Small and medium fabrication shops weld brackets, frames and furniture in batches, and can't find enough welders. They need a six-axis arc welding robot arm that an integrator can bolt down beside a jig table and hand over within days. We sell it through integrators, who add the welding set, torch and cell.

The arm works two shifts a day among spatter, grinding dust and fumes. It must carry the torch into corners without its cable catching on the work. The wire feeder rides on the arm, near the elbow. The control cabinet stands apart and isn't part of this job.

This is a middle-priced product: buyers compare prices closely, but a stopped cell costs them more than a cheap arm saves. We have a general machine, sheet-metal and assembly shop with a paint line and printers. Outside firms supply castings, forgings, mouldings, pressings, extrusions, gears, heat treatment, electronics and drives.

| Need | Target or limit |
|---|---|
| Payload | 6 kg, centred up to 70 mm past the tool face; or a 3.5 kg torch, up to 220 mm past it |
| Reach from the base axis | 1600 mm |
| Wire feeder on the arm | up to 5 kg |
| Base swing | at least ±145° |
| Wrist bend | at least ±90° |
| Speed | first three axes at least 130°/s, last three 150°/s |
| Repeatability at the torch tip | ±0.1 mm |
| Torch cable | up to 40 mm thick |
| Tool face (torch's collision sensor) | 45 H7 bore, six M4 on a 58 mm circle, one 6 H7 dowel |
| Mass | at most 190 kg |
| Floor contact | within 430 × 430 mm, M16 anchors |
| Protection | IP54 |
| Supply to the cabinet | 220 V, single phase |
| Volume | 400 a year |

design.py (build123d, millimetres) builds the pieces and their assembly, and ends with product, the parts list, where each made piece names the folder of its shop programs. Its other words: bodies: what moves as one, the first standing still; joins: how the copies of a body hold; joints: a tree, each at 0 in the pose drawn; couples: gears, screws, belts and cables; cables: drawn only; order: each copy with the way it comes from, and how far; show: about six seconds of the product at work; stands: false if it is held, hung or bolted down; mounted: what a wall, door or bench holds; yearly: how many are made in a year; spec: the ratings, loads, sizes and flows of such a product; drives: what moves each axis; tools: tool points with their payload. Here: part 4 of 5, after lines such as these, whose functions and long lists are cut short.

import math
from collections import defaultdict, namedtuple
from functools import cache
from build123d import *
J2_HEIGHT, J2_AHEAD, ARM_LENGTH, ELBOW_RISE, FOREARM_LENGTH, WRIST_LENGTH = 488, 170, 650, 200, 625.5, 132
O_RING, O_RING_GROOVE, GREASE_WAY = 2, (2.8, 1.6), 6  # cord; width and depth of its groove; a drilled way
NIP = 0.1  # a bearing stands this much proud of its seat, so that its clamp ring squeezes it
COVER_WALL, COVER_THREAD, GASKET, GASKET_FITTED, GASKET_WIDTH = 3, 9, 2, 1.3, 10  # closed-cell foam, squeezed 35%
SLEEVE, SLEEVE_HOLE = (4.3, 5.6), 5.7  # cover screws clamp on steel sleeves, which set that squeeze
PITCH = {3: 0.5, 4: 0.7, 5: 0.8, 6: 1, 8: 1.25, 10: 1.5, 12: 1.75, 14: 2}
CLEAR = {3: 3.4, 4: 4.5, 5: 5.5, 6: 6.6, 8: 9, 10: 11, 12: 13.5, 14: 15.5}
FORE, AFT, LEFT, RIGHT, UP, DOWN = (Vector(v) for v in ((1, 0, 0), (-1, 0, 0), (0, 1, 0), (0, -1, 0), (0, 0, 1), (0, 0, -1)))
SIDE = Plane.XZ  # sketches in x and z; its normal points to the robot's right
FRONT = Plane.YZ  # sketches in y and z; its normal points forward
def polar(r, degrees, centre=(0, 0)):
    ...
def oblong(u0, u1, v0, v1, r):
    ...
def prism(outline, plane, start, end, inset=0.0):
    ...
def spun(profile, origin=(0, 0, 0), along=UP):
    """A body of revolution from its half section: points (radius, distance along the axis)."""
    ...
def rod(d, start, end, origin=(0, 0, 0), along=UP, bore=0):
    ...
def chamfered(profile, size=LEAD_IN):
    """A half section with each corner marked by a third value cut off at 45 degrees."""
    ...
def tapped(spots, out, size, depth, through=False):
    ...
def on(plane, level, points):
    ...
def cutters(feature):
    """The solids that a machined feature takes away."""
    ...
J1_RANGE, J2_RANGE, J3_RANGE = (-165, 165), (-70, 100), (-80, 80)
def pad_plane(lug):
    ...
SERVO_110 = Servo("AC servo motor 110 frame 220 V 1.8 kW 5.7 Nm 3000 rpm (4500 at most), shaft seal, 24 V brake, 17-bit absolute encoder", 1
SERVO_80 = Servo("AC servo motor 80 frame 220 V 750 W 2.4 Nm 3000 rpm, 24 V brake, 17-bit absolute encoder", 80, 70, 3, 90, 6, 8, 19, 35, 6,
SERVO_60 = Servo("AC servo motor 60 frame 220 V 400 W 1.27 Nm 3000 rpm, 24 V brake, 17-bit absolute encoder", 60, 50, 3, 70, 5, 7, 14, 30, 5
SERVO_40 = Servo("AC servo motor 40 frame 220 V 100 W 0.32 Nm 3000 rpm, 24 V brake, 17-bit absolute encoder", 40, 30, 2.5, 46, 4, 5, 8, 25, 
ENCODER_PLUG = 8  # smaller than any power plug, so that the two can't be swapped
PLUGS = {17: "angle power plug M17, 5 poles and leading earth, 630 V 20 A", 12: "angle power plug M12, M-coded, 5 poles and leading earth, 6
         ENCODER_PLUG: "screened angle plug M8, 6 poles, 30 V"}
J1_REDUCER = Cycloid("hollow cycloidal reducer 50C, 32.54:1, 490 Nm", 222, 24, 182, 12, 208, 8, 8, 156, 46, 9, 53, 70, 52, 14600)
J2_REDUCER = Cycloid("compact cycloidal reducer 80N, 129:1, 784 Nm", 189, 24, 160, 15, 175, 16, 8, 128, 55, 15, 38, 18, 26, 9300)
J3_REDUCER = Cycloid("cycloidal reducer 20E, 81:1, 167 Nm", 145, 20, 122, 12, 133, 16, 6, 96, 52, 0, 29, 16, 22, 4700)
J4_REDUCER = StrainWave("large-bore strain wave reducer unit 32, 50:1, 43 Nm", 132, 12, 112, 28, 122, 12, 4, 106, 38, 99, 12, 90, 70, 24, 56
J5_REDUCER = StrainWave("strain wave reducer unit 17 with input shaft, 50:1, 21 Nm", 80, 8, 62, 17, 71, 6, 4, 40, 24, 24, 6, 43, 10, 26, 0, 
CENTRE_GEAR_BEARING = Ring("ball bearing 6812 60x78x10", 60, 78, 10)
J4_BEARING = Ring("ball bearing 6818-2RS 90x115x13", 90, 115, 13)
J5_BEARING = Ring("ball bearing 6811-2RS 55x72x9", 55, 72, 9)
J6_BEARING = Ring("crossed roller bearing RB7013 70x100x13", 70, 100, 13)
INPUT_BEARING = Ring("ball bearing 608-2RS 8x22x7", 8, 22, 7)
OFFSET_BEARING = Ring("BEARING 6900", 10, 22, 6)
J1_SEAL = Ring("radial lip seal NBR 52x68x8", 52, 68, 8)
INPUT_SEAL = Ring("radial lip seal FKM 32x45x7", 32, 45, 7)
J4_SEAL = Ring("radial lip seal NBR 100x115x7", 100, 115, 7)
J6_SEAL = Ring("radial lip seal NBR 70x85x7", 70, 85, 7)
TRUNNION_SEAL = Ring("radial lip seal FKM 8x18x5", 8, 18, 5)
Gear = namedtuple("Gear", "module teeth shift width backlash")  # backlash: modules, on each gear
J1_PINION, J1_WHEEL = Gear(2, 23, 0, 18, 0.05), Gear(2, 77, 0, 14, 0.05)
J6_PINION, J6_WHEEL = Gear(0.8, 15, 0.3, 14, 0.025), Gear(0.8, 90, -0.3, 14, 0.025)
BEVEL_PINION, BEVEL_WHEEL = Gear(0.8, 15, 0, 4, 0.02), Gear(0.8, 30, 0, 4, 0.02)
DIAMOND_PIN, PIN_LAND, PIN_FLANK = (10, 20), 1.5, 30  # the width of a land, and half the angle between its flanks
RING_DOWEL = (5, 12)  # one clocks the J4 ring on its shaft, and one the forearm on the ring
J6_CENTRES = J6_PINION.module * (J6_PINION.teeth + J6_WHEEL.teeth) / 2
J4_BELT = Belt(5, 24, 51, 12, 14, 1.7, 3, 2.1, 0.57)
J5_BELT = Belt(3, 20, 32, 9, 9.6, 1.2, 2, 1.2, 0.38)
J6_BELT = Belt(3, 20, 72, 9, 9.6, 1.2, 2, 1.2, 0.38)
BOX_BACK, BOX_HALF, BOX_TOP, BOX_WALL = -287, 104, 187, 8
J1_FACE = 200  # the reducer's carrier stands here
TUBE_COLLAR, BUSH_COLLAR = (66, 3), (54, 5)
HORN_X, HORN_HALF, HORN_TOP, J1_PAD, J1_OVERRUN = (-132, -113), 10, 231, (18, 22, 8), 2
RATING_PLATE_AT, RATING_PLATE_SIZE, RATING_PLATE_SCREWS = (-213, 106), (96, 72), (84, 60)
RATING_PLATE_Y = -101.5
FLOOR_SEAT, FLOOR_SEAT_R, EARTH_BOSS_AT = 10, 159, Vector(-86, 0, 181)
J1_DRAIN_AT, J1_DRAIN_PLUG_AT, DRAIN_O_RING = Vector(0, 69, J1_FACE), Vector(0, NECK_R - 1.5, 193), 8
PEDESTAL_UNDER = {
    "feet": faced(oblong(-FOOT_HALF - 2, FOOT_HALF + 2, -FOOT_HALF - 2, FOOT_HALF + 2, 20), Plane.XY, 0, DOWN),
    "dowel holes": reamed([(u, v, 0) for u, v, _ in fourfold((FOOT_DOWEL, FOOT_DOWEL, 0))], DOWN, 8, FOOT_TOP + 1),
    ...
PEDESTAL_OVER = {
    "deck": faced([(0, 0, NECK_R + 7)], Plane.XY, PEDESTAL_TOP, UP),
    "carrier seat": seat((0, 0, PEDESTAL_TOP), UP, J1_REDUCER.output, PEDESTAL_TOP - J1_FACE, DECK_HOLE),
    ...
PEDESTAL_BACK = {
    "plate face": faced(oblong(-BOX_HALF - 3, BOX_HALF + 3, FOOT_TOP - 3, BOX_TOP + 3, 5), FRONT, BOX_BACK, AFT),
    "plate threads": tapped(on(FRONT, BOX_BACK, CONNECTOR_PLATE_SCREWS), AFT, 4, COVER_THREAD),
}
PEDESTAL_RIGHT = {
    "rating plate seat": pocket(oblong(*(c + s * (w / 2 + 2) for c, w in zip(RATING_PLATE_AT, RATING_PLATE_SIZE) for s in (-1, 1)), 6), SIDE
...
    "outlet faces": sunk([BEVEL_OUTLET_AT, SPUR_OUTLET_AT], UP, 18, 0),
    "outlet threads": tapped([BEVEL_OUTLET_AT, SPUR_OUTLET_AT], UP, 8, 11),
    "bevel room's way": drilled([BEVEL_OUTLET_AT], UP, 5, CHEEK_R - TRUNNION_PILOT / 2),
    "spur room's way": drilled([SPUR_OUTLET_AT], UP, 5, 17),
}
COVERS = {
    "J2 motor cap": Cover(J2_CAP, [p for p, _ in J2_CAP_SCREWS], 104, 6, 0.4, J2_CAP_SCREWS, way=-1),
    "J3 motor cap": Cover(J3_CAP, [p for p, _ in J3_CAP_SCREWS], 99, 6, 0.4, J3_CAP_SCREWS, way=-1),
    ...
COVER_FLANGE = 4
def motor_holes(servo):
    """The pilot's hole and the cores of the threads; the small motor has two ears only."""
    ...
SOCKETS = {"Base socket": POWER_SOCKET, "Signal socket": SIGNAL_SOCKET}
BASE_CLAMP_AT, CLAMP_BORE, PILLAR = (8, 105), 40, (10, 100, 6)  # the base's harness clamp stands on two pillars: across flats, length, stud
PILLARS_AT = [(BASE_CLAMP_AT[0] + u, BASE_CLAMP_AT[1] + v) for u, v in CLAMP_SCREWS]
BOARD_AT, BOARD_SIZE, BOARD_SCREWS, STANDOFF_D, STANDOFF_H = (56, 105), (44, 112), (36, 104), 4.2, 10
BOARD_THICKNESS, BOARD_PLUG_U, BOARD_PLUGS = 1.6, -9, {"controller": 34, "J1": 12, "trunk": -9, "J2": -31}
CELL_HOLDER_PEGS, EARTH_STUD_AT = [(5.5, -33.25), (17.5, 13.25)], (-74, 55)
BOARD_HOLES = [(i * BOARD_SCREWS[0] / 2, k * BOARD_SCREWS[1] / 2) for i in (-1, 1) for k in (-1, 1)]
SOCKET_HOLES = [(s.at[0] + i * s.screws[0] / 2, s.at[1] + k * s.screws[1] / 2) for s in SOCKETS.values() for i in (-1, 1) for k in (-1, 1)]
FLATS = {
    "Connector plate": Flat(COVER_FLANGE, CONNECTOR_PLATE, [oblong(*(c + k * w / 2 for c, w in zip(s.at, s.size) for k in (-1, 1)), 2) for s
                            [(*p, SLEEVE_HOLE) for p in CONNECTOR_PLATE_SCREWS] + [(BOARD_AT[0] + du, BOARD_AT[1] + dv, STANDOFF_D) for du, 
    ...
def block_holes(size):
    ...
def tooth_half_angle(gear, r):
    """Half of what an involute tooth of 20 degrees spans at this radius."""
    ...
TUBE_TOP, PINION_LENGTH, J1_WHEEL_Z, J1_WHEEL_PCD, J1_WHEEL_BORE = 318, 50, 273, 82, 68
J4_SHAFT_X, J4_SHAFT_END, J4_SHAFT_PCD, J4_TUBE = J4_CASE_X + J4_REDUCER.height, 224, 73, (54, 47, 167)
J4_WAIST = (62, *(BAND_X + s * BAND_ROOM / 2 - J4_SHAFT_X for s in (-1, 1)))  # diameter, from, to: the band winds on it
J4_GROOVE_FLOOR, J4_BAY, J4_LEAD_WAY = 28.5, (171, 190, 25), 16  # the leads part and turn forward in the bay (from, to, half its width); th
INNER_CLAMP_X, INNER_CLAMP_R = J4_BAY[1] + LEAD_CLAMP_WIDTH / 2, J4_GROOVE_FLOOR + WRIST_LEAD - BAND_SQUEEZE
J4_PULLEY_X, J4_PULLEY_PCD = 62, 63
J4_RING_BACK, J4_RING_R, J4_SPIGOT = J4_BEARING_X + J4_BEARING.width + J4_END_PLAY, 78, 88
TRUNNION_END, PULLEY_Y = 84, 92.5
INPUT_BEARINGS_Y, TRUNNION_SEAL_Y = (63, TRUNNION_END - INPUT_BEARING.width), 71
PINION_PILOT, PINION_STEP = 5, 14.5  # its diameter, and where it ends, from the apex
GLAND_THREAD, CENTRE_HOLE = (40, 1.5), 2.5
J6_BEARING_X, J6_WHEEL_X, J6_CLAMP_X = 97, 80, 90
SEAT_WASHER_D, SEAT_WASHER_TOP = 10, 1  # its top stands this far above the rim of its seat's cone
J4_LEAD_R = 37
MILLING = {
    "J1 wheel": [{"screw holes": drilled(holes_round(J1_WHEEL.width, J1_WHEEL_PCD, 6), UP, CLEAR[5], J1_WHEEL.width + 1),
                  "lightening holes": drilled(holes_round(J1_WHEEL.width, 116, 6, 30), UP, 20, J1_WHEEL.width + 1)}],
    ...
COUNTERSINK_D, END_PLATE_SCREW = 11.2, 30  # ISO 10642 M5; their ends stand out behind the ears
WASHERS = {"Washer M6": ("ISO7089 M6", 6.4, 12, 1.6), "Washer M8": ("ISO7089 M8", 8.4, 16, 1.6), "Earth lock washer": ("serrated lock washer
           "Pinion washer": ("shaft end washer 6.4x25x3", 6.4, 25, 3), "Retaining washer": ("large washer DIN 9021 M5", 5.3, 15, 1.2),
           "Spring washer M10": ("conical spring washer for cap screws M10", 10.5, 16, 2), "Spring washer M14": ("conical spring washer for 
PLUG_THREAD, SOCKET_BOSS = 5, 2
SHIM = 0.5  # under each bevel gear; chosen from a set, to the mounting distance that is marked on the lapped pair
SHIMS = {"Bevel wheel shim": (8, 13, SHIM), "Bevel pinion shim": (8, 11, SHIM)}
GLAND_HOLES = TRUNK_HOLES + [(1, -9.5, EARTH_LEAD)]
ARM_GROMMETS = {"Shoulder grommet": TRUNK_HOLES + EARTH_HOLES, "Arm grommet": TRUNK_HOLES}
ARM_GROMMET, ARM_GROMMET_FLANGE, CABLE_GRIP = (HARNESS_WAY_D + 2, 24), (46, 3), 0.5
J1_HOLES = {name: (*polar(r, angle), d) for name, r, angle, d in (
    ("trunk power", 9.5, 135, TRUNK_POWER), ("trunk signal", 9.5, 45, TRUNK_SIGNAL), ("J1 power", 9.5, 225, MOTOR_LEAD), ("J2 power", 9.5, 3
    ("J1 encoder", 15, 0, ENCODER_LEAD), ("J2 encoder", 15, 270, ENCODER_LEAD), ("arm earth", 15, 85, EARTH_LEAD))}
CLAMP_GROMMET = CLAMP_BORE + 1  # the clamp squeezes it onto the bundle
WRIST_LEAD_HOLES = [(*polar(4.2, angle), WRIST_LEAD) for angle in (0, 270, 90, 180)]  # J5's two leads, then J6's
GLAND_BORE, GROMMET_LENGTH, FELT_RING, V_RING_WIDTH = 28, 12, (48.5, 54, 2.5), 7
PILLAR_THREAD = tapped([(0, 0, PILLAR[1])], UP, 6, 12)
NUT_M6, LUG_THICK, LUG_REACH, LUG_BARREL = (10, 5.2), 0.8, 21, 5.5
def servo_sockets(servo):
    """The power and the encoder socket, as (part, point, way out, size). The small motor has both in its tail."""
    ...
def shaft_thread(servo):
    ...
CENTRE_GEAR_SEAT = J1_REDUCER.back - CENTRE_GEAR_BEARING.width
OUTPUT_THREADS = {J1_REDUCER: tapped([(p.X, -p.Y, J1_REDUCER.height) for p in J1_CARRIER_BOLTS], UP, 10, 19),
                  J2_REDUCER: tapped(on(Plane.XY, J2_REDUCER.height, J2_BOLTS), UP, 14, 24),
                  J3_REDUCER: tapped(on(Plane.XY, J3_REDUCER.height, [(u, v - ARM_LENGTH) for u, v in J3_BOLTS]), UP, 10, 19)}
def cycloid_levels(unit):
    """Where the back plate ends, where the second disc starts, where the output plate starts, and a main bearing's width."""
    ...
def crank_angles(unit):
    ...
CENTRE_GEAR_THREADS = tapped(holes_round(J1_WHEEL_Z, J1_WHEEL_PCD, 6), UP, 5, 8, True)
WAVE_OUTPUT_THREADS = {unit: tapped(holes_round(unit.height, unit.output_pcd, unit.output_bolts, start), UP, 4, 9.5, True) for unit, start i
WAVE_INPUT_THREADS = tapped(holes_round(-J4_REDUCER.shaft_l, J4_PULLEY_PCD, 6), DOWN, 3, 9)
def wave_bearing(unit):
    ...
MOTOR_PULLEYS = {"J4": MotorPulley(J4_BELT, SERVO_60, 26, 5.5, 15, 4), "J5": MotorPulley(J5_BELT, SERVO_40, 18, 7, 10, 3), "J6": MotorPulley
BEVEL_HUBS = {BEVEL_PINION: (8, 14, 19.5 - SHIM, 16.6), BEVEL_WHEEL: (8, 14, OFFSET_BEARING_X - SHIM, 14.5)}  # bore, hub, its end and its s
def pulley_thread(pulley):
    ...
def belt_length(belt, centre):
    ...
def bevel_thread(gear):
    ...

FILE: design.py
def make_bevel_gear(gear, mate, phase):
    """Straight teeth; the cone's apex is the origin."""
    bore, hub, end, _ = BEVEL_HUBS[gear]
    m, cone = gear.module, math.atan2(gear.teeth, mate.teeth)
    distance = m * math.hypot(gear.teeth, mate.teeth) / 2
    line, rise = Vector(math.sin(cone), 0, math.cos(cone)), Vector(math.cos(cone), 0, -math.sin(cone))
    spur = Gear(m, gear.teeth / math.cos(cone), 0, gear.width, gear.backlash)  # the teeth on the back cone
    flank = [polar(r, tooth_half_angle(spur, r)) for r in (m * (spur.teeth / 2 + h) for h in (-1.5, -0.6, 0, 0.5, 0.95))]
    outline = [line * distance + rise * (u - m * spur.teeth / 2) + LEFT * v for u, v in flank + [(u, -v) for u, v in flank[::-1]]]
    toe = 1 - gear.width / distance
    root = line * distance - rise * 1.25 * m
    with BuildPart() as bevel:
        add(spun([(0, toe * root.Z), (toe * root.X, toe * root.Z), (root.X, root.Z), (min(root.X, hub / 2), root.Z + 1), (hub / 2, root.Z + 2), (hub / 2, end), (0, end)]))
        with PolarLocations(0, gear.teeth, phase):
            add(Solid.make_loft([Wire.make_polygon([p * share for p in outline]) for share in (toe, 1)], ruled=True))
        add([rod(PINION_PILOT, 0, end), rod(bore, PINION_STEP * (gear is BEVEL_PINION), end), *cutters(bevel_thread(gear))], mode=Mode.SUBTRACT)
    return bevel.part


# ---------------------------------------------------------------- connectors
GLAND_LENGTH, FEED_THROUGH_FLANGE, FEED_THROUGH_GRIPS, SOCKET_FLANGE, SOCKET_DEPTH = 22, 5, 12, 4, 20


def make_cable_gland():
    d = GLAND_THREAD[0]
    with BuildPart() as fitting:
        add(spun(chamfered([(GLAND_BORE / 2, -10), (d / 2, -10, 2), (d / 2, 0), (22, 0), (22, 15, 2), (18.5, 15), (18.5, GLAND_LENGTH, 3), (GLAND_BORE / 2, GLAND_LENGTH, 2)])))
        with BuildSketch():
            RegularPolygon(23, 6, major_radius=False)
            Circle(15, mode=Mode.SUBTRACT)
        extrude(amount=7)
    return fitting.part


def make_feed_through():
    """Its flange stands on z = 0, with the two trunk cables' grips above it."""
    along, across = FEED_THROUGH_SCREWS
    with BuildPart() as plate:
        add(prism(oblong(-along / 2 - 5, along / 2 + 5, -across / 2 - 5, across / 2 + 5, 5), Plane.XY, 0, FEED_THROUGH_FLANGE))
        add(prism(oblong(-14.5, 14.5, -23.5, 23.5, 6), Plane.XY, -14, 0))
        add([rod(18, FEED_THROUGH_FLANGE, FEED_THROUGH_FLANGE + 4, (0, s * FEED_THROUGH_GRIPS)) for s in (-1, 1)])
        with GridLocations(along, across, 2, 2):
            Hole(CLEAR[4] / 2)
    return plate.part


def make_socket(kind):
    """A bulkhead housing with its insert."""
    (w, h), (across, along) = kind.size, kind.screws
    with BuildPart() as socket:
        add(prism(oblong(-across / 2 - 5.5, across / 2 + 5.5, -along / 2 - 5, along / 2 + 5, 4), Plane.XY, 0, SOCKET_FLANGE))
        add(prism(oblong(-w / 2 - 2, w / 2 + 2, -h / 2 - 3, h / 2 + 3, 4), Plane.XY, SOCKET_FLANGE, 27))
        add(prism(oblong(1 - w / 2, w / 2 - 1, 1 - h / 2, h / 2 - 1, 3), Plane.XY, -SOCKET_DEPTH, 0))
        add(prism(oblong(1 - w / 2, w / 2 - 1, 1 - h / 2, h / 2 - 1, 3), Plane.XY, 12, 27), mode=Mode.SUBTRACT)
        with GridLocations(across, along, 2, 2):
            Hole(CLEAR[4] / 2)
    return socket.part


# ================================================================ the robot, put together joint by joint
WORLD = Rot(0, 0, -90)  # the robot faces -y
ZERO = Vector(0, 0, 0)
J3 = J2 + UP * ARM_LENGTH
J5 = J3 + on_j4(FOREARM_LENGTH)
ORIGIN = {"base": ZERO, "turret": ZERO, "upper arm": J2, "elbow": J3, "forearm": J5, "wrist": J5, "flange": J5}
PIECES, PLACES, BODIES = {}, defaultdict(list), {body: [] for body in ORIGIN}
JOINS, JOINTS, COUPLES, DRIVES, CABLES = [], [], [], [], []
TEAL, BLACK, BRIGHT = "#14566e paint", "#1c1c1e paint", "zinc steel"
AL, IRON, GEAR_STEEL, SHAFT_STEEL, PLATE_STEEL, RUBBER = "aluminium A356", "cast iron", "case-hardening steel 16MnCr5", "steel C45", "mild steel S235", "rubber NBR"

for material, finish, names in (
        (IRON, BLACK, ["Pedestal"]),
        ("ductile iron", TEAL, ["Turret"]),
        (AL, TEAL, ["Upper arm", "Elbow", "Forearm", "Wrist body"]),
        ("PC-ABS V0", "#1c1c1e plastic", ["J1 motor hood", *COVERS]),  # weld spatter lands on them
        ("foam", "black rubber", [name for name in FLATS if "gasket" in name]),  # closed-cell EPDM
        (PLATE_STEEL, BLACK, ["Connector plate"]),
        ("structural steel S355", "blackened steel", ["J2 stop block", "J3 stop block", "J2 bolt plate", "J3 bolt plate"]),
        (RUBBER, "black rubber", ["J1 stop pad", "Stop pad"]),  # 90 Shore A
        ("acetal (POM)", "white plastic", ["J1 tube bush"]),
        (PLATE_STEEL, "blackened steel", ["J4 motor plate", "Wrist motor plate", "J5 stop strip", "Harness clamp", "Trunk saddle", "Wrist lead clamp", "Sealing cap"]),
        ("PA12", "#1c1c1e plastic", ["J4 cassette"]),
        ("aluminium 5052-H32", "#38383c paint", ["Rating plate"]),
        ("aluminium 5052-H32", "aluminium", ["Floor plate"]),
        (GEAR_STEEL, "steel", ["J1 pinion", "J1 wheel", "J6 pinion shaft"]),
        ("alloy steel 42CrMo4", "steel", ["J6 wheel"]),
        (SHAFT_STEEL, "steel", ["J1 cable tube", "Trunnion", "J6 input shaft", "J6 bearing sleeve", "J6 outer clamp ring", "J6 inner clamp ring"]),
        ("alloy steel 42CrMo4", "blackened steel", ["Tool flange", "J1 stop", "Seat washer"]),
        ("aluminium 7075-T6", "aluminium", ["J4 shaft"]),
        ("aluminium 7075-T6", "#1c1c1e anodised", ["J4 ring"]),
        ("aluminium 6061-T6", "aluminium", ["J4 tube", "J4 pulley", "J5 pulley", "J6 pulley"]),
        ("aluminium 6061-T6", "#1c1c1e paint", ["Gland flange"]),
        ("aluminium 6061-T6", "#58585c paint", ["End plate"]),
        ("FR4", "green plastic", ["Encoder board"])):
    for name in names:
        PIECES[name] = {"folder": name.lower().replace(" ", "_"), "material": material, "finish": finish}


def listed(vector):
    return [round(c, 3) + 0.0 for c in vector]


def heading(way):
    return listed(Vector(way).rotate(Axis.Z, -90))


def point(body, spot):
    return heading(ORIGIN[body] + Vector(spot))


def frame(spot, z=UP, x=None):
    return Plane(spot, x_dir=x or (FORE if abs(z.X) < 0.1 else LEFT), z_dir=z)


def threads(*features, pitch=None):
    return [{"male": False, "d": f.d, "pitch": pitch or PITCH[f.d], "from": listed(p), "to": listed(p - f.out * f.depth)} for f in features for p in f.spots]


def male_thread(d, pitch, length):
    return [{"male": True, "d": d, "pitch": pitch, "from": [0, 0, 0], "to": [0, 0, -length]}]


def buy(piece, bought, finish="steel", material="steel", **more):
    PIECES[piece] = {"bought": bought, "finish": finish, "material": material, **{word: value for word, value in more.items() if value}}
    return piece


def fit(piece, body, *planes):
    """Places copies of a piece on a body, in that link's frame, and gives their names."""
    names = []
    for plane in planes or [Plane.XY]:
        PLACES[piece].append(WORLD * Pos(ORIGIN[body]) * plane.location)
        names.append(f"{piece}-{len(PLACES[piece])}")
    BODIES[body] += names
    return names


def put(names, way=None, travel=0):
    return [{"put": names, **({"from": heading(way), "travel": travel} if way else {})}]


def led(names, *moves):
    """Put in along straight moves, given from the place outward."""
    return [{"put": names, "path": [heading(move) for move in moves]}] if len(moves) > 1 else put(names, moves[0].normalized(), round(moves[0].length))


def group(name, steps, way, travel):
    return [{"group": name, "steps": steps}, *put(["@" + name], way, travel)]


def pressed(names, into):
    JOINS.extend([name, into[0], "press"] for name in names)
    return names


def bonded(names, to):
    """With retaining compound; rubber with contact adhesive."""
    JOINS.extend([name, to[0], "glue"] for name in names)
    return names


def hinge(name, parent, moves, spot, axis, limits=None):
    """spot lies in the parent's frame. A rotor or shaft, which has no limits, shares that frame."""
    ORIGIN.setdefault(moves, ORIGIN[parent])
    BODIES.setdefault(moves, [])
    JOINTS.append({"name": name, "type": "hinge", "on": parent, "moves": moves, "at": point(parent, spot), "axis": heading(axis), **({"range": limits} if limits else {})})


def couple(follows, drive, follower, driver, **how):
    COUPLES.append({"follows": follows, "drive": drive, "between": [follower[0], driver[0]], **how})


def screws(length, body, holes, grip, size=None, washer=None, path=None):
    """Cap screws, class 12.9 with a locking patch, in these holes; their heads (or washers) stand grip above them."""
    size, out, steps = size or holes.d, holes.out, []
    if washer:
        steps = led(fit(buy(washer, WASHERS[washer][0], BRIGHT), body, *(frame(p + out * grip, out) for p in holes.spots)), *(path or [out * 10]))
        grip += WASHERS[washer][3]
    piece = buy(f"Screw M{size}x{length}", f"ISO4762 M{size}x{length}", BRIGHT)
    return steps + led(fit(piece, body, *(frame(p + out * grip, out) for p in holes.spots)), *(path or [out * (length + 2)]))


def placed(holes, plane):
    """A piece's holes, in the frame of its link."""
    return holes._replace(spots=[plane.from_local_coords(p) for p in holes.spots], out=plane.from_local_coords(holes.out) - plane.origin)


def set_screw(length, body, holes, plane, shaft_r, travel=20):
    """It bears on a shaft, or its flat, at this radius."""
    top = placed(holes._replace(spots=[Vector(0, 0, holes.spots[0].Z) + holes.out * (shaft_r + length)]), plane)
    return put(fit(buy(f"Set screw M{holes.d}x{length}", f"ISO4026 M{holes.d}x{length}", "blackened steel"), body, frame(top.spots[0], top.out)), top.out, travel)


def grease_plug(body, holes):
    piece = buy("Grease plug", "hexagon socket screw plug M8x1.25 with moulded seal", BRIGHT, threads=male_thread(8, PITCH[8], 8))
    return put(fit(piece, body, *(frame(spot, holes.out) for spot in holes.spots)), holes.out, 12)


def lip_seal(piece, seal, body, plane, housing):
    return pressed(fit(buy(piece, seal.name, "black rubber", "rubber FKM" if "FKM" in seal.name else RUBBER), body, plane), housing)


def grommet(piece, d, holes, body, plane, housing):
    name = f"split cable grommet {d}x{GROMMET_LENGTH}, holes {' '.join(str(size) for *_, size in holes)}"
    return pressed(fit(buy(piece, name, "black rubber", "rubber EPDM"), body, plane), housing)


def o_ring(bore, body, plane):
    return [{"put": fit(buy(f"O-ring {bore}x{O_RING}", f"ORING {bore}x{O_RING}", "black rubber", RUBBER), body, plane), "in_place": "opened"}]


def bearing(piece, ring, plane, housing, shaft, seated=pressed, mounted=pressed):
    """housing and shaft: (body, copy); the plane lies in the housing's frame."""
    shift = Pos(ORIGIN[housing[0]] - ORIGIN[shaft[0]])
    return (seated(fit(buy(f"{piece} outer ring", ring.name), housing[0], plane), housing[1])
            + mounted(fit(buy(f"{piece} inner ring", ring.name), shaft[0], Plane(shift * plane.location)), shaft[1]))


def dowel(size, body, holes, into):
    """Half of it stands out of its hole."""
    piece = buy("Dowel {}x{}".format(*size), "ISO2338 {}x{}".format(*size))
    return put(pressed(fit(piece, body, frame(holes.spots[0] - holes.out * size[1] / 2, holes.out)), into), holes.out, size[1])


def diamond_pins(body, holes, axes, casting):
    """Set into the bare casting with retaining compound; a keyed tool holds their lands square to the radius. axes: a point on each one's joint."""
    piece = buy("Diamond pin", "hardened diamond locating pin {}x{}, shank g6, head e7".format(*DIAMOND_PIN))
    planes = [Plane(spot, (spot - axis).cross(holes.out).cross(holes.out), holes.out) for spot, axis in zip(holes.spots, axes)]
    return put(bonded(fit(piece, body, *planes), casting), holes.out, DIAMOND_PIN[1])


def cover_screws(body, holes):
    length = GASKET_FITTED + COVER_FLANGE
    piece = buy("Cover sleeve", f"compression limiter {SLEEVE[0]}x{SLEEVE[1]}x{length:g}", BRIGHT)
    return put(fit(piece, body, *(frame(p, holes.out) for p in holes.spots)), holes.out, 8) + screws(12, body, holes, length)


def closed_by(cover, seal, body, face, way, holes, travel):
    """A gasket, a cover and its screws on a face. way: 1 if the cover stands along the face's normal."""
    out = face.z_dir * way
    return (put(fit(seal, body, face.offset(min(way, 0) * GASKET)), out, travel) + put(fit(cover, body, face.offset(way * GASKET_FITTED)), out, travel)
            + cover_screws(body, holes))


Motor = namedtuple("Motor", "servo body plane stator rotor parts")


def servo_motor(axis, servo, body, plane, positive):
    hinge(f"{axis} rotor", body, f"{axis} rotor", plane.origin, positive)
    parts = []
    for part, share, finish in (("stator", 0.55, BLACK), ("rotor", 0.17, "steel"), ("brake", 0.2, "#38383c paint"), ("encoder", 0.08, "#a82820 plastic")):
        sockets = [tapped([spot], out, size, PLUG_THREAD + 1) for owner, spot, out, size in servo_sockets(servo) if owner == part]
        holes = threads(*shaft_thread(servo)) if part == "rotor" else threads(*sockets, pitch=1)
        piece = buy(f"Servo {servo.frame} {part}", servo.name, finish, grams=round(share * servo.grams), threads=holes)
        parts += fit(piece, f"{axis} rotor" if part == "rotor" else body, plane)
    return Motor(servo, body, plane, parts[:1], parts[1:2], parts)


def motor_screws(length, motor):
    return screws(length, motor.body, placed(tapped(motor_holes(motor.servo)[1], UP, motor.servo.screw, 0), motor.plane), motor.servo.flange)


def plug_planes(motor, outlet):
    return [Plane(motor.plane.from_local_coords(spot), outlet, motor.plane.from_local_coords(out) - motor.plane.origin) for _, spot, out, _ in servo_sockets(motor.servo)]


def plugs(motor, outlet):
    steps = []
    for size, plane in zip((motor.servo.plug, ENCODER_PLUG), plug_planes(motor, outlet)):
        piece = buy(f"Plug M{size}", f"keyed {PLUGS[size]}", "#2a2a2c plastic", "PA6", threads=male_thread(size, 1, PLUG_THREAD))
        steps += put(fit(piece, motor.body, plane), plane.z_dir, PLUG_THREAD + 2)
    return steps


def drive(axis, motor, ratio, efficiency, running, limit, speed, **more):
    """running, limit: what the gearing bears all the time, and at starts and stops, N m."""
    rated = MOTOR_TORQUE[motor.servo] * ratio * efficiency
    DRIVES.append({"joint": axis, "by": motor.stator + motor.rotor, "rated": round(min(rated, running)), "peak": round(min(3 * rated, limit)), "speed": speed, "brake": True, **more})


MOTOR_TORQUE = {SERVO_110: 5.7, SERVO_80: 2.4, SERVO_60: 1.27, SERVO_40: 0.32}


def cycloid_reducer(axis, unit, plane, housing, output):
    """The plane lies in the frame of the housing's link. Gives the carrier, the crankshafts and all the parts."""
    def part(name, share, body, *planes, **more):
        shift = Pos(ORIGIN[housing] - ORIGIN[body])
        return fit(buy(f"{axis} reducer {name}", unit.name, grams=round(share * unit.grams / len(planes)), **more), body, *(Plane(shift * p.location) for p in planes))

    last = cycloid_levels(unit)[2]
    case = part("case", 0.31, housing, plane, finish="blackened steel")
    carrier = part("carrier", 0.41, output, plane, threads=threads(OUTPUT_THREADS[unit]))
    parts = case + carrier + part("first disc", 0.075, output, plane) + part("second disc", 0.075, output, plane)
    cranks = part("crankshaft", 0.045, output, *(plane.shift_origin(plane.from_local_coords(polar(unit.crank, a))) for a in crank_angles(unit)))
    parts += cranks + part("main bearing", 0.05, housing, plane.offset(-unit.back), plane.offset(last))
    parts += part("seal", 0.001, housing, plane.offset(unit.height - 13), finish="black rubber", material=RUBBER)
    return carrier, cranks, parts


def pilot_o_ring(unit, body, plane):
    return o_ring(unit.pilot - 4, body, plane.offset(-unit.pilot_h / 3))


def wave_reducer(axis, unit, plane, housing, output):
    """Gives the flexspline, the wave generator and all the parts."""
    hinge(f"{axis} input", housing, f"{axis} input", plane.origin, plane.z_dir)

    def part(name, share, body, at, **more):
        return fit(buy(f"{axis} reducer {name}", unit.name, grams=round(share * unit.grams), **more), body, Plane(Pos(ORIGIN[housing] - ORIGIN[body]) * at.location))

    cup = part("flexspline", 0.3 if unit.bore else 0.2, output, plane, threads=threads(WAVE_OUTPUT_THREADS[unit]))
    wave = part("wave generator", 0.17, f"{axis} input", plane, threads=threads(WAVE_INPUT_THREADS) if unit.bore else None)
    case = part("case", 0.48 if unit.bore else 0.58, housing, plane, finish="blackened steel")
    couple(f"{axis} input", axis, wave, cup, ratio=-WAVE_RATIO, unit=True)
    return cup, wave, case + cup + wave + part("output bearing", 0.05, housing, plane.offset(unit.pilot_h - wave_bearing(unit).width))


def belt_drive(axis, motor, pulley_at, belt_plane, centre, large):
    """The motor's pulley with its set screw, and the belt."""
    pulley = MOTOR_PULLEYS[axis]
    belt, plane = pulley.belt, Plane(motor.plane.offset(-pulley_at).origin, motor.plane.x_dir, -motor.plane.z_dir)
    piece = buy(f"{axis} motor pulley", f"flanged timing pulley HTD {belt.small}-{belt.pitch}M, keyed bore {motor.servo.shaft}", "aluminium", "aluminium", threads=threads(pulley_thread(pulley)))
    small = fit(piece, f"{axis} rotor", plane)
    band = fit(buy(f"{axis} belt", f"timing belt HTD {belt_length(belt, centre)}-{belt.pitch}M-{belt.width}", "black rubber", "rubber CR"), motor.body, belt_plane)
    couple(f"{axis} rotor", f"{axis} input", small, large, belt=band[0])
    return put(small, plane.z_dir, 30) + set_screw(5, f"{axis} rotor", pulley_thread(pulley), plane, motor.servo.shaft / 2), [{"put": band, "in_place": "wound"}]


def stop_block(piece, body, plane, size):
    return put(fit(piece, body, plane), plane.z_dir, 20) + screws(size.screw, body, placed(block_holes(size), plane), 0, 8, "Washer M8")


def stop_pads(body, lugs, casting):
    return [step for plane in map(pad_plane, lugs) for step in put(bonded(fit("Stop pad", body, plane), casting), -plane.z_dir, 10)]


def output_screws(axis, length, size, bolts, floor):
    """They hold the upper arm to a reducer's carrier, through two steel plates."""
    plates = fit(f"{axis} bolt plate", "upper arm", *(frame(p, RIGHT) for p in on(SIDE, floor, bolts[1::3])))
    return put(plates, RIGHT, 80) + screws(length, "upper arm", tapped(on(SIDE, floor, bolts), RIGHT, size, 0), BOLT_PLATE, washer=f"Spring washer M{size}")


# Past these ranges the rubber pads meet their stops: at 167 degrees (J1), at -73 and 103 (J2), and at 83 (J3). A dropping wrist meets its strip at 123.
hinge("J1", "base", "turret", (0, 0, J1_FACE), UP, list(J1_RANGE))
hinge("J2", "turret", "upper arm", J2 + RIGHT * J2_OUTPUT_Y, LEFT, list(J2_RANGE))
hinge("J3", "upper arm", "elbow", (0, -J3_OUTPUT_Y, ARM_LENGTH), LEFT, list(J3_RANGE))
hinge("J4", "elbow", "forearm", on_j4(J4_BEARING_X), FORE, [-150, 150])
hinge("J5", "forearm", "wrist", ZERO, LEFT, [-110, 110])
hinge("J6", "wrist", "flange", FORE * J6_BEARING_X, FORE, [-360, 360])
J1_RATIO, J2_RATIO, J3_RATIO, WAVE_RATIO = 32.54, 129, 81, 50
PEDESTAL, TURRET, ARM, ELBOW, FOREARM, WRIST = (fit(piece, body) for piece, body in zip(("Pedestal", "Turret", "Upper arm", "Elbow", "Forearm", "Wrist body"), ORIGIN))
PLATE_FACE = FRONT.offset(BOX_BACK - GASKET_FITTED - FLATS["Connector plate"].thickness)

PLATE_INSIDE, LOCK_WASHER = FLATS["Connector plate"].thickness, WASHERS["Earth lock washer"][3]
EARTH_LUG = frame(on(PLATE_FACE, PLATE_INSIDE + LOCK_WASHER, [EARTH_STUD_AT])[0], FORE, UP)
FRAME_LUG = frame(EARTH_BOSS_AT + DOWN * LOCK_WASHER, DOWN, RIGHT)
ARM_LUG = frame(on(SIDE, LOWER_FLOOR_Y + LOCK_WASHER, [ARM_EARTH_AT])[0], RIGHT, SIDE.from_local_coords(polar(1, ARM_EARTH_ANGLE)))

# The J1 bundle hangs free between its two clamps: down the tube and once round the pedestal. Over these 850 mm, 165 degrees twist it by 200 a metre
BUNDLE_CORNERS, BUNDLE_BEND = [(0, 0, 110), (30, 85, 55), (125, 10, 50), (60, -100, 55), (-55, -98, 75), (-110, *BASE_CLAMP_AT)], 55
GROMMET_PROUD = (GROMMET_LENGTH - FLATS["Harness clamp"].thickness) / 2
TURRET_CLAMP, BASE_CLAMP = Plane.XY.offset(CLAMP_Z), frame(on(PLATE_FACE, PLATE_INSIDE + PILLAR[1], [BASE_CLAMP_AT])[0], FORE)


def bundle_sections():
    """Planes across the bundle where its bends begin and end, from the turret's grommet to the base's; they look toward the turret."""
    planes, end = [TURRET_CLAMP.offset(-GROMMET_PROUD)], BASE_CLAMP.offset(-GROMMET_PROUD).origin
    corners = [Vector(p) for p in BUNDLE_CORNERS]
    for corner, following in zip(corners, corners[1:] + [end]):
        across, back, onward = planes[-1].x_dir, planes[-1].z_dir, (corner - following).normalized()
        angle = back.get_angle(onward)
        reach = BUNDLE_BEND * math.tan(math.radians(angle / 2))
        planes += [Plane(corner + back * reach, across, back), Plane(corner - onward * reach, across.rotate(Axis(ZERO, back.cross(onward)), angle), onward)]
    return planes + [Plane(end, planes[-1].x_dir, planes[-1].z_dir)]


BUNDLE = bundle_sections()


def harness_clamp(body, plane, section):
    clamp = fit("Harness clamp", body, plane)
    return (put(clamp, plane.z_dir, 20) + screws(12, body, tapped(on(plane, 0, CLAMP_SCREWS), plane.z_dir, 6, 0), FLATS["Harness clamp"].thickness)
            + put(grommet("J1 grommet", CLAMP_GROMMET, J1_HOLES.values(), body, section, clamp), plane.z_dir, 20))


def earth_lug(body, plane, thread=None):
    """The serrated washer bites through to bare metal."""
    washer = fit(buy("Earth lock washer", WASHERS["Earth lock washer"][0], BRIGHT), body, plane.offset(-LOCK_WASHER))
    steps = put(washer, plane.z_dir, 15) + put(fit(buy("Earth lug", "ring cable lug M6, 2.5 mm2", "tin", "copper"), body, plane), plane.z_dir, 15)
    return steps + (screws(12, body, thread, LOCK_WASHER + LUG_THICK, washer="Washer M6") if thread else [])


def build_base():
    stop = fit("J1 stop", "base")
    steps = put(PEDESTAL) + diamond_pins("base", PEDESTAL_OVER["diamond pin hole"], [ZERO], PEDESTAL)
    steps += put(stop, UP, 20) + screws(40, "base", PEDESTAL_UNDER["stop screw seats"], 0, 10)
    for out in (LEFT, RIGHT):
        spot = Vector(sum(HORN_X) / 2, 0, HORN_TOP - 1 - J1_PAD[1] / 2) + out * HORN_HALF
        steps += put(bonded(fit("J1 stop pad", "base", frame(spot, out)), stop), out, 10)
    steps += earth_lug("base", FRAME_LUG, PEDESTAL_UNDER["earth thread"])
    steps += put(fit("Rating plate", "base", frame((RATING_PLATE_AT[0], RATING_PLATE_Y, RATING_PLATE_AT[1]), RIGHT)), RIGHT, 10)
    return steps + screws(6, "base", PEDESTAL_RIGHT["rating plate threads"], FLATS["Rating plate"].thickness)


def build_connector_plate():
    plate, posts = fit("Connector plate", "base", PLATE_FACE), [(BOARD_AT[0] + u, BOARD_AT[1] + v) for u, v in BOARD_HOLES]
    steps = put(plate) + put(pressed(fit(buy("Standoff", f"STANDOFF M3x{STANDOFF_H}", BRIGHT), "base", *(frame(p, FORE) for p in on(PLATE_FACE, 0, posts))), plate), AFT, 14)
    for piece, kind in SOCKETS.items():
        steps += put(fit(buy(piece, f"keyed {kind.name}", "#6a6c70 paint", "aluminium", grams=kind.grams), "base", frame(on(PLATE_FACE, 0, [kind.at])[0], AFT)), AFT, 30)
    steps += screws(8, "base", tapped(on(PLATE_FACE, 0, SOCKET_HOLES), AFT, 4, 0), SOCKET_FLANGE)
    steps += screws(16, "base", tapped(on(PLATE_FACE, 0, [EARTH_STUD_AT]), AFT, 6, 0), 0, washer="Washer M6")
    steps += earth_lug("base", EARTH_LUG) + put(fit(buy("Earth nut", "ISO4032 M6", BRIGHT), "base", EARTH_LUG.offset(LUG_THICK)), FORE, 15)
    steps += put(fit("Encoder board", "base", frame(on(PLATE_FACE, STANDOFF_H, [BOARD_AT])[0], FORE)), FORE, 10)
    steps += screws(6, "base", tapped(on(PLATE_FACE, STANDOFF_H, posts), FORE, 3, 0), BOARD_THICKNESS)
    piece = buy("Clamp pillar", f"hexagon spacer M6x{PILLAR[1]}, male and female", BRIGHT, threads=threads(PILLAR_THREAD) + male_thread(6, PITCH[6], PILLAR[2]))
    steps += put(fit(piece, "base", *(frame(p, FORE) for p in on(PLATE_FACE, PLATE_INSIDE, PILLARS_AT))), FORE, 10) + harness_clamp("base", BASE_CLAMP, BUNDLE[-1])
    return (put(fit("Connector plate gasket", "base", FRONT.offset(BOX_BACK - GASKET)), AFT, 10) + group("connector plate", steps, AFT, 120)
            + cover_screws("base", PEDESTAL_BACK["plate threads"]))


J1_MOTOR = servo_motor("J1", SERVO_110, "turret", frame(J1_MOTOR_AT), UP)


def build_j1():
    """The carrier stands on the pedestal; the case turns with the turret, and with it the motor."""
    hinge("J1 centre gear", "turret", "J1 centre gear", (0, 0, GEAR_ROOM_TOP), UP)
    plane = frame((0, 0, J1_CASE_FACE), DOWN)
    carrier, cranks, unit = cycloid_reducer("J1", J1_REDUCER, plane, "turret", "base")
    gear = fit(buy("J1 reducer centre gear", J1_REDUCER.name, grams=round(0.03 * J1_REDUCER.grams), threads=threads(CENTRE_GEAR_THREADS)), "J1 centre gear")
    unit += fit(buy("J1 reducer centre bearing", J1_REDUCER.name, grams=100), "base", Plane.XY.offset(J1_CASE_FACE + CENTRE_GEAR_SEAT))
    wheel = fit("J1 wheel", "J1 centre gear", Plane.XY.offset(J1_WHEEL_Z))
    # The centre gear comes loose with the reducer. Its upper bearing is pressed onto it on the bench, and the outer ring later slips into the turret, with retaining compound.
    upper_bearing = bearing("J1 gear bearing", CENTRE_GEAR_BEARING, Plane.XY.offset(GEAR_ROOM_TOP), ("turret", TURRET), ("J1 centre gear", gear), bonded)
    geared = put(gear) + put(wheel, UP, 35) + screws(20, "J1 centre gear", CENTRE_GEAR_THREADS, J1_WHEEL.width) + put(upper_bearing, UP, 15)
    reducer = put(unit) + pilot_o_ring(J1_REDUCER, "turret", plane) + group("J1 centre gear", geared, UP, 30)
    tube = bonded(fit("J1 cable tube", "base", Plane.XY.offset(J1_FACE)), carrier)
    lower, upper = (pressed(fit("J1 tube bush", "base", end), tube) for end in (frame(UP * (J1_FACE - TUBE_COLLAR[1]), DOWN), frame(UP * TUBE_TOP)))
    reducer += put(tube, DOWN, TUBE_TOP - J1_FACE + 5) + put(lower, DOWN, 20)
    turret = put(TURRET) + put(lip_seal("J1 tube seal", J1_SEAL, "turret", Plane.XY.offset(J1_SEAL_Z), TURRET), DOWN, 120)
    turret += group("J1 reducer", reducer, DOWN, 130) + screws(35, "turret", TURRET_UNDER["case threads"], J1_REDUCER.flange)
    steps = o_ring(DRAIN_O_RING, "base", frame(J1_DRAIN_AT + UP * (O_RING / 2 - O_RING_GROOVE[1]))) + grease_plug("base", PEDESTAL_LEFT["grease plug thread"])
    steps += group("turret", turret, UP, 60) + screws(30, "base", PEDESTAL_UNDER["bolt seats"], 0, 10)
    steps += grease_plug("turret", TURRET_OVER["grease plug thread"]) + grease_plug("turret", TURRET_NOSE["grease plug thread"])
    steps += put(upper, UP, 20) + harness_clamp("turret", TURRET_CLAMP, BUNDLE[0])
    shaft_end = J1_MOTOR_AT + DOWN * (SERVO_110.pilot_h + 1 + PINION_LENGTH)
    pinion = fit("J1 pinion", "J1 rotor", frame(shaft_end))
    motor = put(J1_MOTOR.parts) + put(pinion, DOWN, 55) + screws(16, "J1 rotor", tapped([shaft_end], DOWN, 6, 0), 0, washer="Pinion washer")
    couple("J1 centre gear", "J1", gear, cranks, ratio=-J1_RATIO, unit=True)
    couple("J1 rotor", "J1 centre gear", pinion, wheel, ratio=-J1_WHEEL.teeth / J1_PINION.teeth)
    drive("J1", J1_MOTOR, J1_RATIO * J1_WHEEL.teeth / J1_PINION.teeth, 0.8, 490, 1225, 163)
    return steps + group("J1 motor", motor, UP, 280) + motor_screws(25, J1_MOTOR) + plugs(J1_MOTOR, DOWN)


J2_MOTOR = servo_motor("J2", SERVO_110, "turret", Plane(J2_MOTOR_AT, SIDE.from_local_coords(polar(1, LOBE_ANGLE)), LEFT), LEFT)
J3_MOTOR = servo_motor("J3", SERVO_80, "elbow", Plane(J3_MOTOR_AT, SIDE.from_local_coords(polar(1, NECK_ANGLE)), LEFT), LEFT)

def arm_joint(axis, unit, ratio, motor, housing, face, case_threads, plug_thread, case_screw, motor_screw, shaft_screw):
    """J2 and J3: seal, reducer and motor in line in one barrel. The carrier is bolted to the upper arm afterwards."""
    body, plane = motor.body, frame(face, RIGHT)
    steps = put(lip_seal("Input seal", INPUT_SEAL, body, motor.plane.offset(-motor.servo.pilot_h - 2 - INPUT_SEAL.width), housing), LEFT, 150)
    _, cranks, parts = cycloid_reducer(axis, unit, plane, body, "upper arm")
    gear = fit(buy(f"{axis} reducer input gear", unit.name, grams=round(0.035 * unit.grams)), f"{axis} rotor", Plane(face, motor.plane.x_dir, RIGHT))
    steps += group(f"{axis} reducer", put(parts + gear) + pilot_o_ring(unit, body, plane), RIGHT, 100) + screws(case_screw, body, case_threads, unit.flange)
    steps += grease_plug(body, plug_thread) + put(motor.parts, LEFT, 200) + motor_screws(motor_screw, motor)
    steps += screws(shaft_screw, f"{axis} rotor", tapped([face], RIGHT, 6, 0), -unit.back) + plugs(motor, RIGHT)
    couple(f"{axis} rotor", axis, gear, cranks, ratio=ratio, unit=True)
    return steps + o_ring(unit.output - 10, "upper arm", frame(ORIGIN[body] - J2 + face + RIGHT * (unit.height - O_RING_GROOVE[1] + O_RING / 2), RIGHT))


def build_j2():
    """At full stretch the arm, the payload and a 5 kg wire feeder ask 490 N m of the 588 that the motor gives all day; the reducer is rated 784."""
    drive("J2", J2_MOTOR, J2_RATIO, 0.8, 784, 1960, 149)
    steps = arm_joint("J2", J2_REDUCER, J2_RATIO, J2_MOTOR, TURRET, J2_FACE, TURRET_RIGHT["J2 threads"], TURRET_LEFT["grease plug thread"], 35, 25, 30)
    pinned = put(ARM) + diamond_pins("upper arm", ARM_INSIDE["diamond pin holes"], [ZERO, UP * ARM_LENGTH], ARM)
    steps += group("upper arm", pinned, RIGHT, 70) + output_screws("J2", 45, 14, J2_BOLTS, LOWER_FLOOR_Y)
    for way, (piece, holes), aside in zip(HARNESS_WAYS, ARM_GROMMETS.items(), (0, 12)):
        saddle = fit("Trunk saddle", "upper arm", frame(way.at + RIGHT * SADDLE_DRAW + DOWN * SADDLE_THICK / 2))
        steps += led(saddle, way.out * (way.reach - 8), FORE * aside + RIGHT * 4, RIGHT * 75)
        name = "split flanged cable grommet {}x{}, holes ".format(*ARM_GROMMET) + " ".join(f"{size - CABLE_GRIP:g}" for *_, size in holes)
        steps += led(pressed(fit(buy(piece, name, "black rubber", "rubber EPDM"), "upper arm", frame(way.at + way.out * WAY_STEP, -way.out)), ARM), way.out * 44, RIGHT * 75)
    steps += screws(50, "upper arm", ARM_OUTSIDE["saddle screw holes"], 0, 5) + earth_lug("upper arm", ARM_LUG, ARM_OUTSIDE["earth thread"])
    steps += grease_plug("upper arm", ARM_OUTSIDE["J2 plug thread"]) + grease_plug("upper arm", ARM_OUTSIDE["J3 plug thread"])
    return steps + stop_pads("upper arm", J2_LUGS, ARM) + stop_block("J2 stop block", "turret", J2_STOP, J2_BLOCK)


def build_j3():
    drive("J3", J3_MOTOR, J3_RATIO, 0.8, 167, 412, 223)
    steps = put(ELBOW) + arm_joint("J3", J3_REDUCER, -J3_RATIO, J3_MOTOR, ELBOW, J3_FACE, ELBOW_RIGHT["J3 threads"], ELBOW_CAP_SIDE["grease plug thread"], 30, 16, 25)
    steps = group("elbow", steps + stop_pads("elbow", J3_LUGS, ELBOW), LEFT, 70) + output_screws("J3", 50, 10, J3_BOLTS, UPPER_FLOOR_Y)
    return steps + stop_block("J3 stop block", "upper arm", J3_STOP, J3_BLOCK)


J4_MOTOR = servo_motor("J4", SERVO_60, "elbow", Plane(J4_MOTOR_AT, RIGHT, FORE), FORE)


def on_forearm(x):
    """A plane across J4, x ahead of J3, in the forearm's frame."""
    return FRONT.offset(x - FOREARM_LENGTH)


def lead_clamp(body, plane):
    holes = tapped(on(plane, 0, [hole[:2] for hole in FLATS["Wrist lead clamp"].holes]), plane.z_dir, 3, 0)
    return put(fit("Wrist lead clamp", body, plane), plane.z_dir, 15) + screws(10, body, holes, FLATS["Wrist lead clamp"].thickness)


def build_j4():
    """A belt turns the hollow reducer, so that the torch cable can pass along the axis."""
    cup, wave, unit = wave_reducer("J4", J4_REDUCER, frame(on_j4(J4_CASE_X), FORE), "elbow", "forearm")
    shaft, pulley = fit("J4 shaft", "forearm", on_forearm(J4_SHAFT_X)), fit("J4 pulley", "J4 input", frame(on_j4(J4_PULLEY_X), FORE))
    tube = bonded(fit("J4 tube", "forearm", on_forearm(J4_TUBE[1])), shaft)
    core = put(unit) + put(pulley, AFT, 10) + screws(25, "J4 input", placed(MILLING["J4 pulley"][0]["screw holes"], frame(on_j4(J4_PULLEY_X), FORE)), 0, 3)
    core += put(shaft, FORE, 10) + screws(16, "forearm", placed(MILLING["J4 shaft"][0]["flange holes"]._replace(out=UP), on_forearm(J4_SHAFT_X)), 8, 4)
    # The inner clamp goes on loose; it is tightened through the side box, with J4 turned a quarter, once the leads lie under it.
    core += put(tube, AFT, 115) + lead_clamp("forearm", Plane((INNER_CLAMP_X - FOREARM_LENGTH, 0, INNER_CLAMP_R), LEFT, UP))
    cassette = fit("J4 cassette", "elbow")
    inserts = fit(buy("Insert M3", f"INSERT M3x{INSERT_LENGTH}", "brass", "brass"), "elbow", *(frame(p, RIGHT) for p in on(OUTER_LEAD_CLAMP, 0, [hole[:2] for hole in FLATS["Wrist lead clamp"].holes])))
    coiled = put(cassette) + put(pressed(inserts, cassette), RIGHT, 10) + lead_clamp("elbow", OUTER_LEAD_CLAMP)
    steps = [{"group": "J4 cassette", "steps": coiled}, *led(["@J4 cassette"], RIGHT * 5, Vector(0, -22, -19.25), RIGHT * 215)] + cover_screws("elbow", ELBOW_RIGHT["cassette threads"])
    steps += group("J4 reducer", core, AFT, 160) + screws(20, "elbow", ELBOW_BACK["case threads"], J4_REDUCER.flange)
    steps += put(bearing("J4 bearing", J4_BEARING, frame(on_j4(J4_BEARING_X), FORE), ("elbow", ELBOW), ("forearm", shaft)), FORE, 30)
    steps += put(lip_seal("J4 seal", J4_SEAL, "elbow", frame(on_j4(HEAD_FRONT - J4_SEAL.width), FORE), ELBOW), FORE, 15)
    ring = fit("J4 ring", "forearm", on_forearm(J4_RING_BACK))
    steps += dowel(RING_DOWEL, "forearm", placed(MILLING["J4 shaft"][1]["dowel hole"], on_forearm(J4_SHAFT_X)), shaft)
    steps += put(ring, FORE, 20) + screws(25, "forearm", placed(MILLING["J4 ring"][0]["screw holes"], on_forearm(J4_RING_BACK)), 0, 6)
    steps += dowel(RING_DOWEL, "forearm", placed(MILLING["J4 ring"][0]["forearm dowel hole"], on_forearm(J4_RING_BACK)), ring)
    plane = frame((ROOT_X - GROMMET_LENGTH - 2, 0, J4_LEAD_R), FORE)
    steps += put(grommet("Wrist lead grommet", J4_LEAD_WAY, WRIST_LEAD_HOLES, "forearm", plane, ring), FORE, 20)
    small, belt = belt_drive("J4", J4_MOTOR, J4_MOTOR_X - J4_PULLEY_X - 15, frame(on_j4(J4_PULLEY_X + 1), FORE), (J4_MOTOR_Y, 0), pulley)
    thickness = FLATS["J4 motor plate"].thickness
    motor = put(J4_MOTOR.parts) + put(fit("J4 motor plate", "elbow", frame(J4_MOTOR_AT + AFT * thickness, FORE)), AFT, 35) + motor_screws(12, J4_MOTOR) + small
    drive("J4", J4_MOTOR, WAVE_RATIO * J4_BELT.large / J4_BELT.small, 0.7, 43, 86, 169)
    steps += group("J4 motor", motor, AFT, 140) + belt + screws(12, "elbow", ELBOW_BACK["plate threads"], thickness) + plugs(J4_MOTOR, DOWN)
    plane = on_forearm(HEAD_BACK - GASKET_FITTED - COVERS["Elbow rear cover"].height + COVER_WALL)
    steps += put(pressed(fit(buy("J4 V-ring", "V-ring seal V-55A", "black rubber", RUBBER), "forearm", plane), tube), AFT, 15)
    # The trunks come finished with small crimp modules, which pass the J1 tube, the gland and the arm's ways; the hood and the grommets close round them afterwards.
    piece = buy("Harness feed-through", "split bulkhead hood for four keyed 12-pole crimp modules, two cable grips, IP65", "#1c1c1e plastic", "PA6", grams=60)
    return steps + put(fit(piece, "elbow", frame(FEED_THROUGH_AT, DOWN)), DOWN, 20) + screws(12, "elbow", ELBOW_UNDER["feed-through threads"], FEED_THROUGH_FLANGE)


J5_MOTOR = servo_motor("J5", SERVO_40, "forearm", frame(on(SIDE, BELT_FLOOR, [J5_MOTOR_XZ])[0], LEFT), LEFT)
J6_MOTOR = servo_motor("J6", SERVO_40, "forearm", frame(on(SIDE, -BELT_FLOOR, [J6_MOTOR_XZ])[0], RIGHT), LEFT)
J6_OUTLET = (AFT + UP).normalized()


def wrist_motor(axis, motor, centre, side, large, outlet):
    thickness, out = FLATS["Wrist motor plate"].thickness, -motor.plane.z_dir
    small, belt = belt_drive(axis, motor, PULLEY_Y - BELT_FLOOR, SIDE.offset(PULLEY_Y + 0.3 if out == RIGHT else -PULLEY_Y - 9.3), centre, large)
    steps = put(motor.parts) + put(fit("Wrist motor plate", "forearm", motor.plane.offset(-thickness)), out, 30) + motor_screws(10, motor) + small
    return group(f"{axis} motor", steps, out, 125) + belt + screws(12, "forearm", side["plate threads"], thickness) + plugs(motor, outlet)


def build_j5():
    """The wrist's rating: 6 kg with its centre up to 70 mm past the flange, or a 3.5 kg torch up to 220 mm."""
    root = on(FRONT, ROOT_WALL_X, ROOT_SCREWS)  # at 6 N m a screw pulls 7 kN, which is 128 MPa under its washer
    steps = put(FOREARM, FORE, 20)
    for spots, path in ((root[:4], [FORE * 120, DOWN * 60]), (root[4:], [FORE * 470])):
        steps += led(fit("Seat washer", "forearm", *(frame(p, FORE) for p in spots)), *path) + screws(45, "forearm", tapped(spots, FORE, 5, 0), SEAT_WASHER_TOP, path=path)
    steps += put(fit("J5 stop strip", "forearm", frame(STOP_STRIP_SCREWS[1], DOWN)), DOWN, 10) + screws(10, "forearm", FOREARM_UNDER["strip threads"], FLATS["J5 stop strip"].thickness)
    cup, wave, unit = wave_reducer("J5", J5_REDUCER, frame(RIGHT * BELT_FLOOR, LEFT), "forearm", "wrist")
    steps += put(WRIST, FORE, 130) + put(unit, RIGHT, 40) + screws(16, "forearm", FOREARM_RIGHT["reducer threads"], J5_REDUCER.flange)
    steps += screws(25, "wrist", tapped([p + RIGHT * J5_SCREW_SEAT_Y for p in J5_OUTPUT_SCREWS], LEFT, 4, 0), 0)
    plane = frame(RIGHT * PULLEY_Y, RIGHT)
    pulley = fit("J5 pulley", "J5 input", plane)
    steps += put(pulley, RIGHT, 25) + set_screw(6, "J5 input", MILLING["J5 pulley"][0]["set screw thread"], plane, J5_REDUCER.shaft / 2 - 0.5, 80)
    drive("J5", J5_MOTOR, WAVE_RATIO * J5_BELT.large / J5_BELT.small, 0.7, 21, 34, 225)
    return steps + wrist_motor("J5", J5_MOTOR, J5_MOTOR_XZ, FOREARM_RIGHT, pulley, AFT)


def build_j6():
    """Belt, bevel pair on the J5 axis, offset shaft, and a spur pair round the hollow flange."""
    apex = LEFT * J6_CENTRES
    hinge("J6 offset shaft", "wrist", "J6 offset shaft", apex + FORE * OFFSET_BEARING_X, FORE)
    hinge("J6 input", "wrist", "J6 input", LEFT * BELT_FLOOR, LEFT)
    offset, across = frame(apex, FORE), frame(ZERO, LEFT)

    def bevel(piece, gear, body, plane):
        return fit(buy(piece, f"hardened bevel gear module {gear.module}, {gear.teeth} teeth, 2:1", threads=threads(bevel_thread(gear))), body, plane)

    def shim(piece, body, plane):
        return fit(buy(piece, "shim washer {}x{}x{}".format(*SHIMS[piece])), body, plane.offset(-SHIM))

    # Both shafts are built up on the bench, and go in as cartridges; the trunnion's is drawn again to read the bevel pair's contact marks.
    crown_wheel, shaft = bevel("J6 bevel wheel", BEVEL_WHEEL, "J6 offset shaft", offset), fit("J6 pinion shaft", "J6 offset shaft", offset)
    sleeve = pressed(fit("J6 bearing sleeve", "wrist", offset), WRIST)
    front, back = (bearing("J6 offset bearing", OFFSET_BEARING, offset.offset(x), ("wrist", sleeve), ("J6 offset shaft", shaft)) for x in (J6_ROOM_X - OFFSET_BEARING.width, OFFSET_BEARING_X))
    stack = put(shaft) + put(front, AFT, 75) + put(sleeve, AFT, 75) + put(back, AFT, 25) + put(shim("Bevel wheel shim", "J6 offset shaft", offset.offset(OFFSET_BEARING_X)), AFT, 15)
    stack += put(bonded(crown_wheel, shaft), AFT, 15) + set_screw(3, "J6 offset shaft", bevel_thread(BEVEL_WHEEL), offset, 3.5)
    steps = put(bonded(fit("Sealing cap", "wrist", across.offset(CAP_LEDGE_Y)), WRIST), LEFT, 65)
    steps += group("J6 offset shaft", stack, FORE, 115) + screws(8, "wrist", WRIST_HEAD["retainer threads"], NIP, washer="Retaining washer")

    trunnion, spindle = fit("Trunnion", "wrist", across), fit("J6 input shaft", "J6 input", across)
    pinion = bevel("J6 bevel pinion", BEVEL_PINION, "J6 input", frame(apex, LEFT))
    # The bearings are pressed into the trunnion first, so the shaft slips into them with retaining compound, and no press force goes through their balls.
    inner, outer = (bearing("J6 input bearing", INPUT_BEARING, across.offset(y), ("wrist", trunnion), ("J6 input", spindle), mounted=bonded) for y in INPUT_BEARINGS_Y)
    geared = put(spindle) + put(shim("Bevel pinion shim", "J6 input", across.offset(J6_CENTRES + BEVEL_HUBS[BEVEL_PINION][2] + SHIM)), RIGHT, 15)
    geared += put(bonded(pinion, spindle), RIGHT, 15) + set_screw(3, "J6 input", bevel_thread(BEVEL_PINION), frame(apex, LEFT), 3.5)
    support = bearing("J5 bearing", J5_BEARING, across.offset(BELT_FLOOR - J5_BEARING.width - 1), ("forearm", FOREARM), ("wrist", trunnion), bonded)
    seal = lip_seal("Trunnion seal", TRUNNION_SEAL, "wrist", across.offset(TRUNNION_SEAL_Y), trunnion)
    steps += group("trunnion", put(trunnion) + put(support, RIGHT, 50) + put(seal, RIGHT, 50) + put(inner, RIGHT, 45) + put(outer, LEFT, 12) + group("J6 input shaft", geared, RIGHT, 75), LEFT, 62)
    pulley = fit("J6 pulley", "J6 input", across.offset(PULLEY_Y))
    steps += screws(35, "wrist", WRIST_LEFT["trunnion threads"], TRUNNION_END - YOKE_HALF) + put(pulley, LEFT, 25)
    steps += set_screw(6, "J6 input", MILLING["J6 pulley"][0]["set screw thread"], across.offset(PULLEY_Y), INPUT_BEARING.bore / 2 - 0.5, 80)
    steps += grease_plug("wrist", WRIST_UNDER["grease plug thread"]) + grease_plug("wrist", WRIST_LEFT["grease plug thread"]) + grease_plug("wrist", WRIST_OVER["outlet threads"])

    plate, flange = pressed(fit("End plate", "wrist", FRONT), WRIST), fit("Tool flange", "flange", FRONT)
    wheel = pressed(fit("J6 wheel", "flange", FRONT.offset(J6_WHEEL_X)), flange)
    head = put(plate) + put(lip_seal("J6 seal", J6_SEAL, "wrist", FRONT.offset(PLATE_FRONT - 2 - J6_SEAL.width), plate), AFT, 30) + put(flange, AFT, 40)
    head += put(bearing("J6 bearing", J6_BEARING, FRONT.offset(J6_BEARING_X), ("wrist", plate), ("flange", flange)), AFT, 45)
    head += put(fit("J6 outer clamp ring", "wrist", FRONT), AFT, 35) + screws(16, "wrist", placed(MILLING["End plate"][1]["clamp threads"], FRONT), J6_BEARING_X - J6_CLAMP_X + NIP)
    head += put(fit("J6 inner clamp ring", "flange", FRONT), AFT, 35) + put(wheel, AFT, 30) + screws(45, "flange", placed(MILLING["Tool flange"][0]["screw holes"], FRONT), 0, 4)
    felt = buy("J6 felt ring", "felt sealing ring {}x{}x{}".format(*FELT_RING), "grey felt", "felt")
    steps += group("J6 output", head + put(fit(felt, "flange", FRONT.offset(J6_WHEEL_X - FELT_RING[2])), AFT, 15), FORE, 55)
    steps += put(fit(buy("End plate screw", f"ISO10642 M5x{END_PLATE_SCREW}", BRIGHT), "wrist", *(frame(p, FORE) for p in on(FRONT, PLATE_FRONT, END_PLATE_SCREWS))), FORE, END_PLATE_SCREW + 2)
    couple("J6 offset shaft", "J6", shaft, wheel, ratio=-J6_WHEEL.teeth / J6_PINION.teeth)
    couple("J6 input", "J6 offset shaft", pinion, crown_wheel, ratio=-BEVEL_WHEEL.teeth / BEVEL_PINION.teeth)
    # The belt runs past J5, so J5 also turns the flange by a twelfth of its own angle and the controller makes that good; the couples leave it out
    drive("J6", J6_MOTOR, J6_WHEEL.teeth / J6_PINION.teeth * BEVEL_WHEEL.teeth / BEVEL_PINION.teeth * J6_BELT.large / J6_BELT.small, 0.85, 7, 14, 398, **{"with": "J5"})
    return steps + wrist_motor("J6", J6_MOTOR, J6_MOTOR_XZ, FOREARM_LEFT, pulley, J6_OUTLET)


def build_covers():
    gland = frame(GLAND_AT, RIGHT)
    steps = put(fit("Gland flange", "turret", gland), RIGHT, 15) + screws(12, "turret", TURRET_RIGHT["gland threads"], 5)
    piece = buy("Cable gland", "nickel-plated cable gland M40x1.5 with O-ring", "chrome", "brass", threads=male_thread(*GLAND_THREAD, 10))
    body = fit(piece, "turret", gland.offset(11))
    steps += put(body, RIGHT, 15) + put(grommet("Gland grommet", GLAND_BORE, GLAND_HOLES, "turret", gland.offset(15), body), RIGHT, 20)
    steps += closed_by("Floor plate", "Floor plate gasket", "base", frame(UP * FLOOR_SEAT, DOWN), 1, PEDESTAL_UNDER["floor plate threads"], 15)
    steps += put(fit("Hood gasket", "turret", SLOPE), UP, 220) + put(fit("J1 motor hood", "turret"), UP, 220) + cover_screws("turret", TURRET_SLOPE["hood threads"])
    steps += closed_by("J2 motor cap", "J2 cap gasket", "turret", SIDE.offset(-BARREL_LEFT), -1, TURRET_LEFT["cap threads"], 100)
    steps += closed_by("J3 motor cap", "J3 cap gasket", "elbow", SIDE.offset(-ELBOW_LEFT), -1, ELBOW_CAP_SIDE["cap threads"], 100)
    steps += closed_by("Elbow side cover", "Side cover gasket", "elbow", SIDE.offset(SIDE_BOX_Y), 1, ELBOW_RIGHT["cover threads"], 20)
    steps += closed_by("Elbow rear cover", "Rear cover gasket", "elbow", FRONT.offset(HEAD_BACK), -1, ELBOW_BACK["cover threads"], 35)
    steps += closed_by("Forearm cover right", "Forearm cover gasket", "forearm", SIDE.offset(FOREARM_HALF), 1, FOREARM_RIGHT["cover threads"], 25)
    return steps + closed_by("Forearm cover left", "Forearm cover gasket", "forearm", SIDE.offset(-FOREARM_HALF), -1, FOREARM_LEFT["cover threads"], 25)


# Metal faces that shut in grease or shut out dust (reducer outputs, motor and gland flanges, end plate, forearm root) get flange sealant; it isn't drawn
ORDER = build_base() + build_j1() + build_j2() + build_j3() + build_j4() + build_j5() + build_j6() + build_connector_plate() + build_covers()


# ================================================================ harness
BEND = 3.3  # a lead's bend radius, in diameters
POWER, SIGNAL, EARTH = "orange plastic", "green plastic", "#9ab020 plastic"
# The band is 0.93 m long between its clamps. It packs on the waist at 180 degrees and on the drum at 170, and bends to 6.7 diameters at the least;
# its leads are torsion grade, rated for 5.
SPIRAL_R, SPIRAL_ANGLE, SPIRAL_STEPS = (CASSETTE_R - WRIST_LEAD / 2, J4_WAIST[0] / 2 + WRIST_LEAD / 2 + 1), 1130, 19
PINS = {"J1 power": (-12, -2), "J2 power": (12, -36), "trunk power": (-7, 16), "arm earth": (8, 24)}  # where the leads leave the power socket
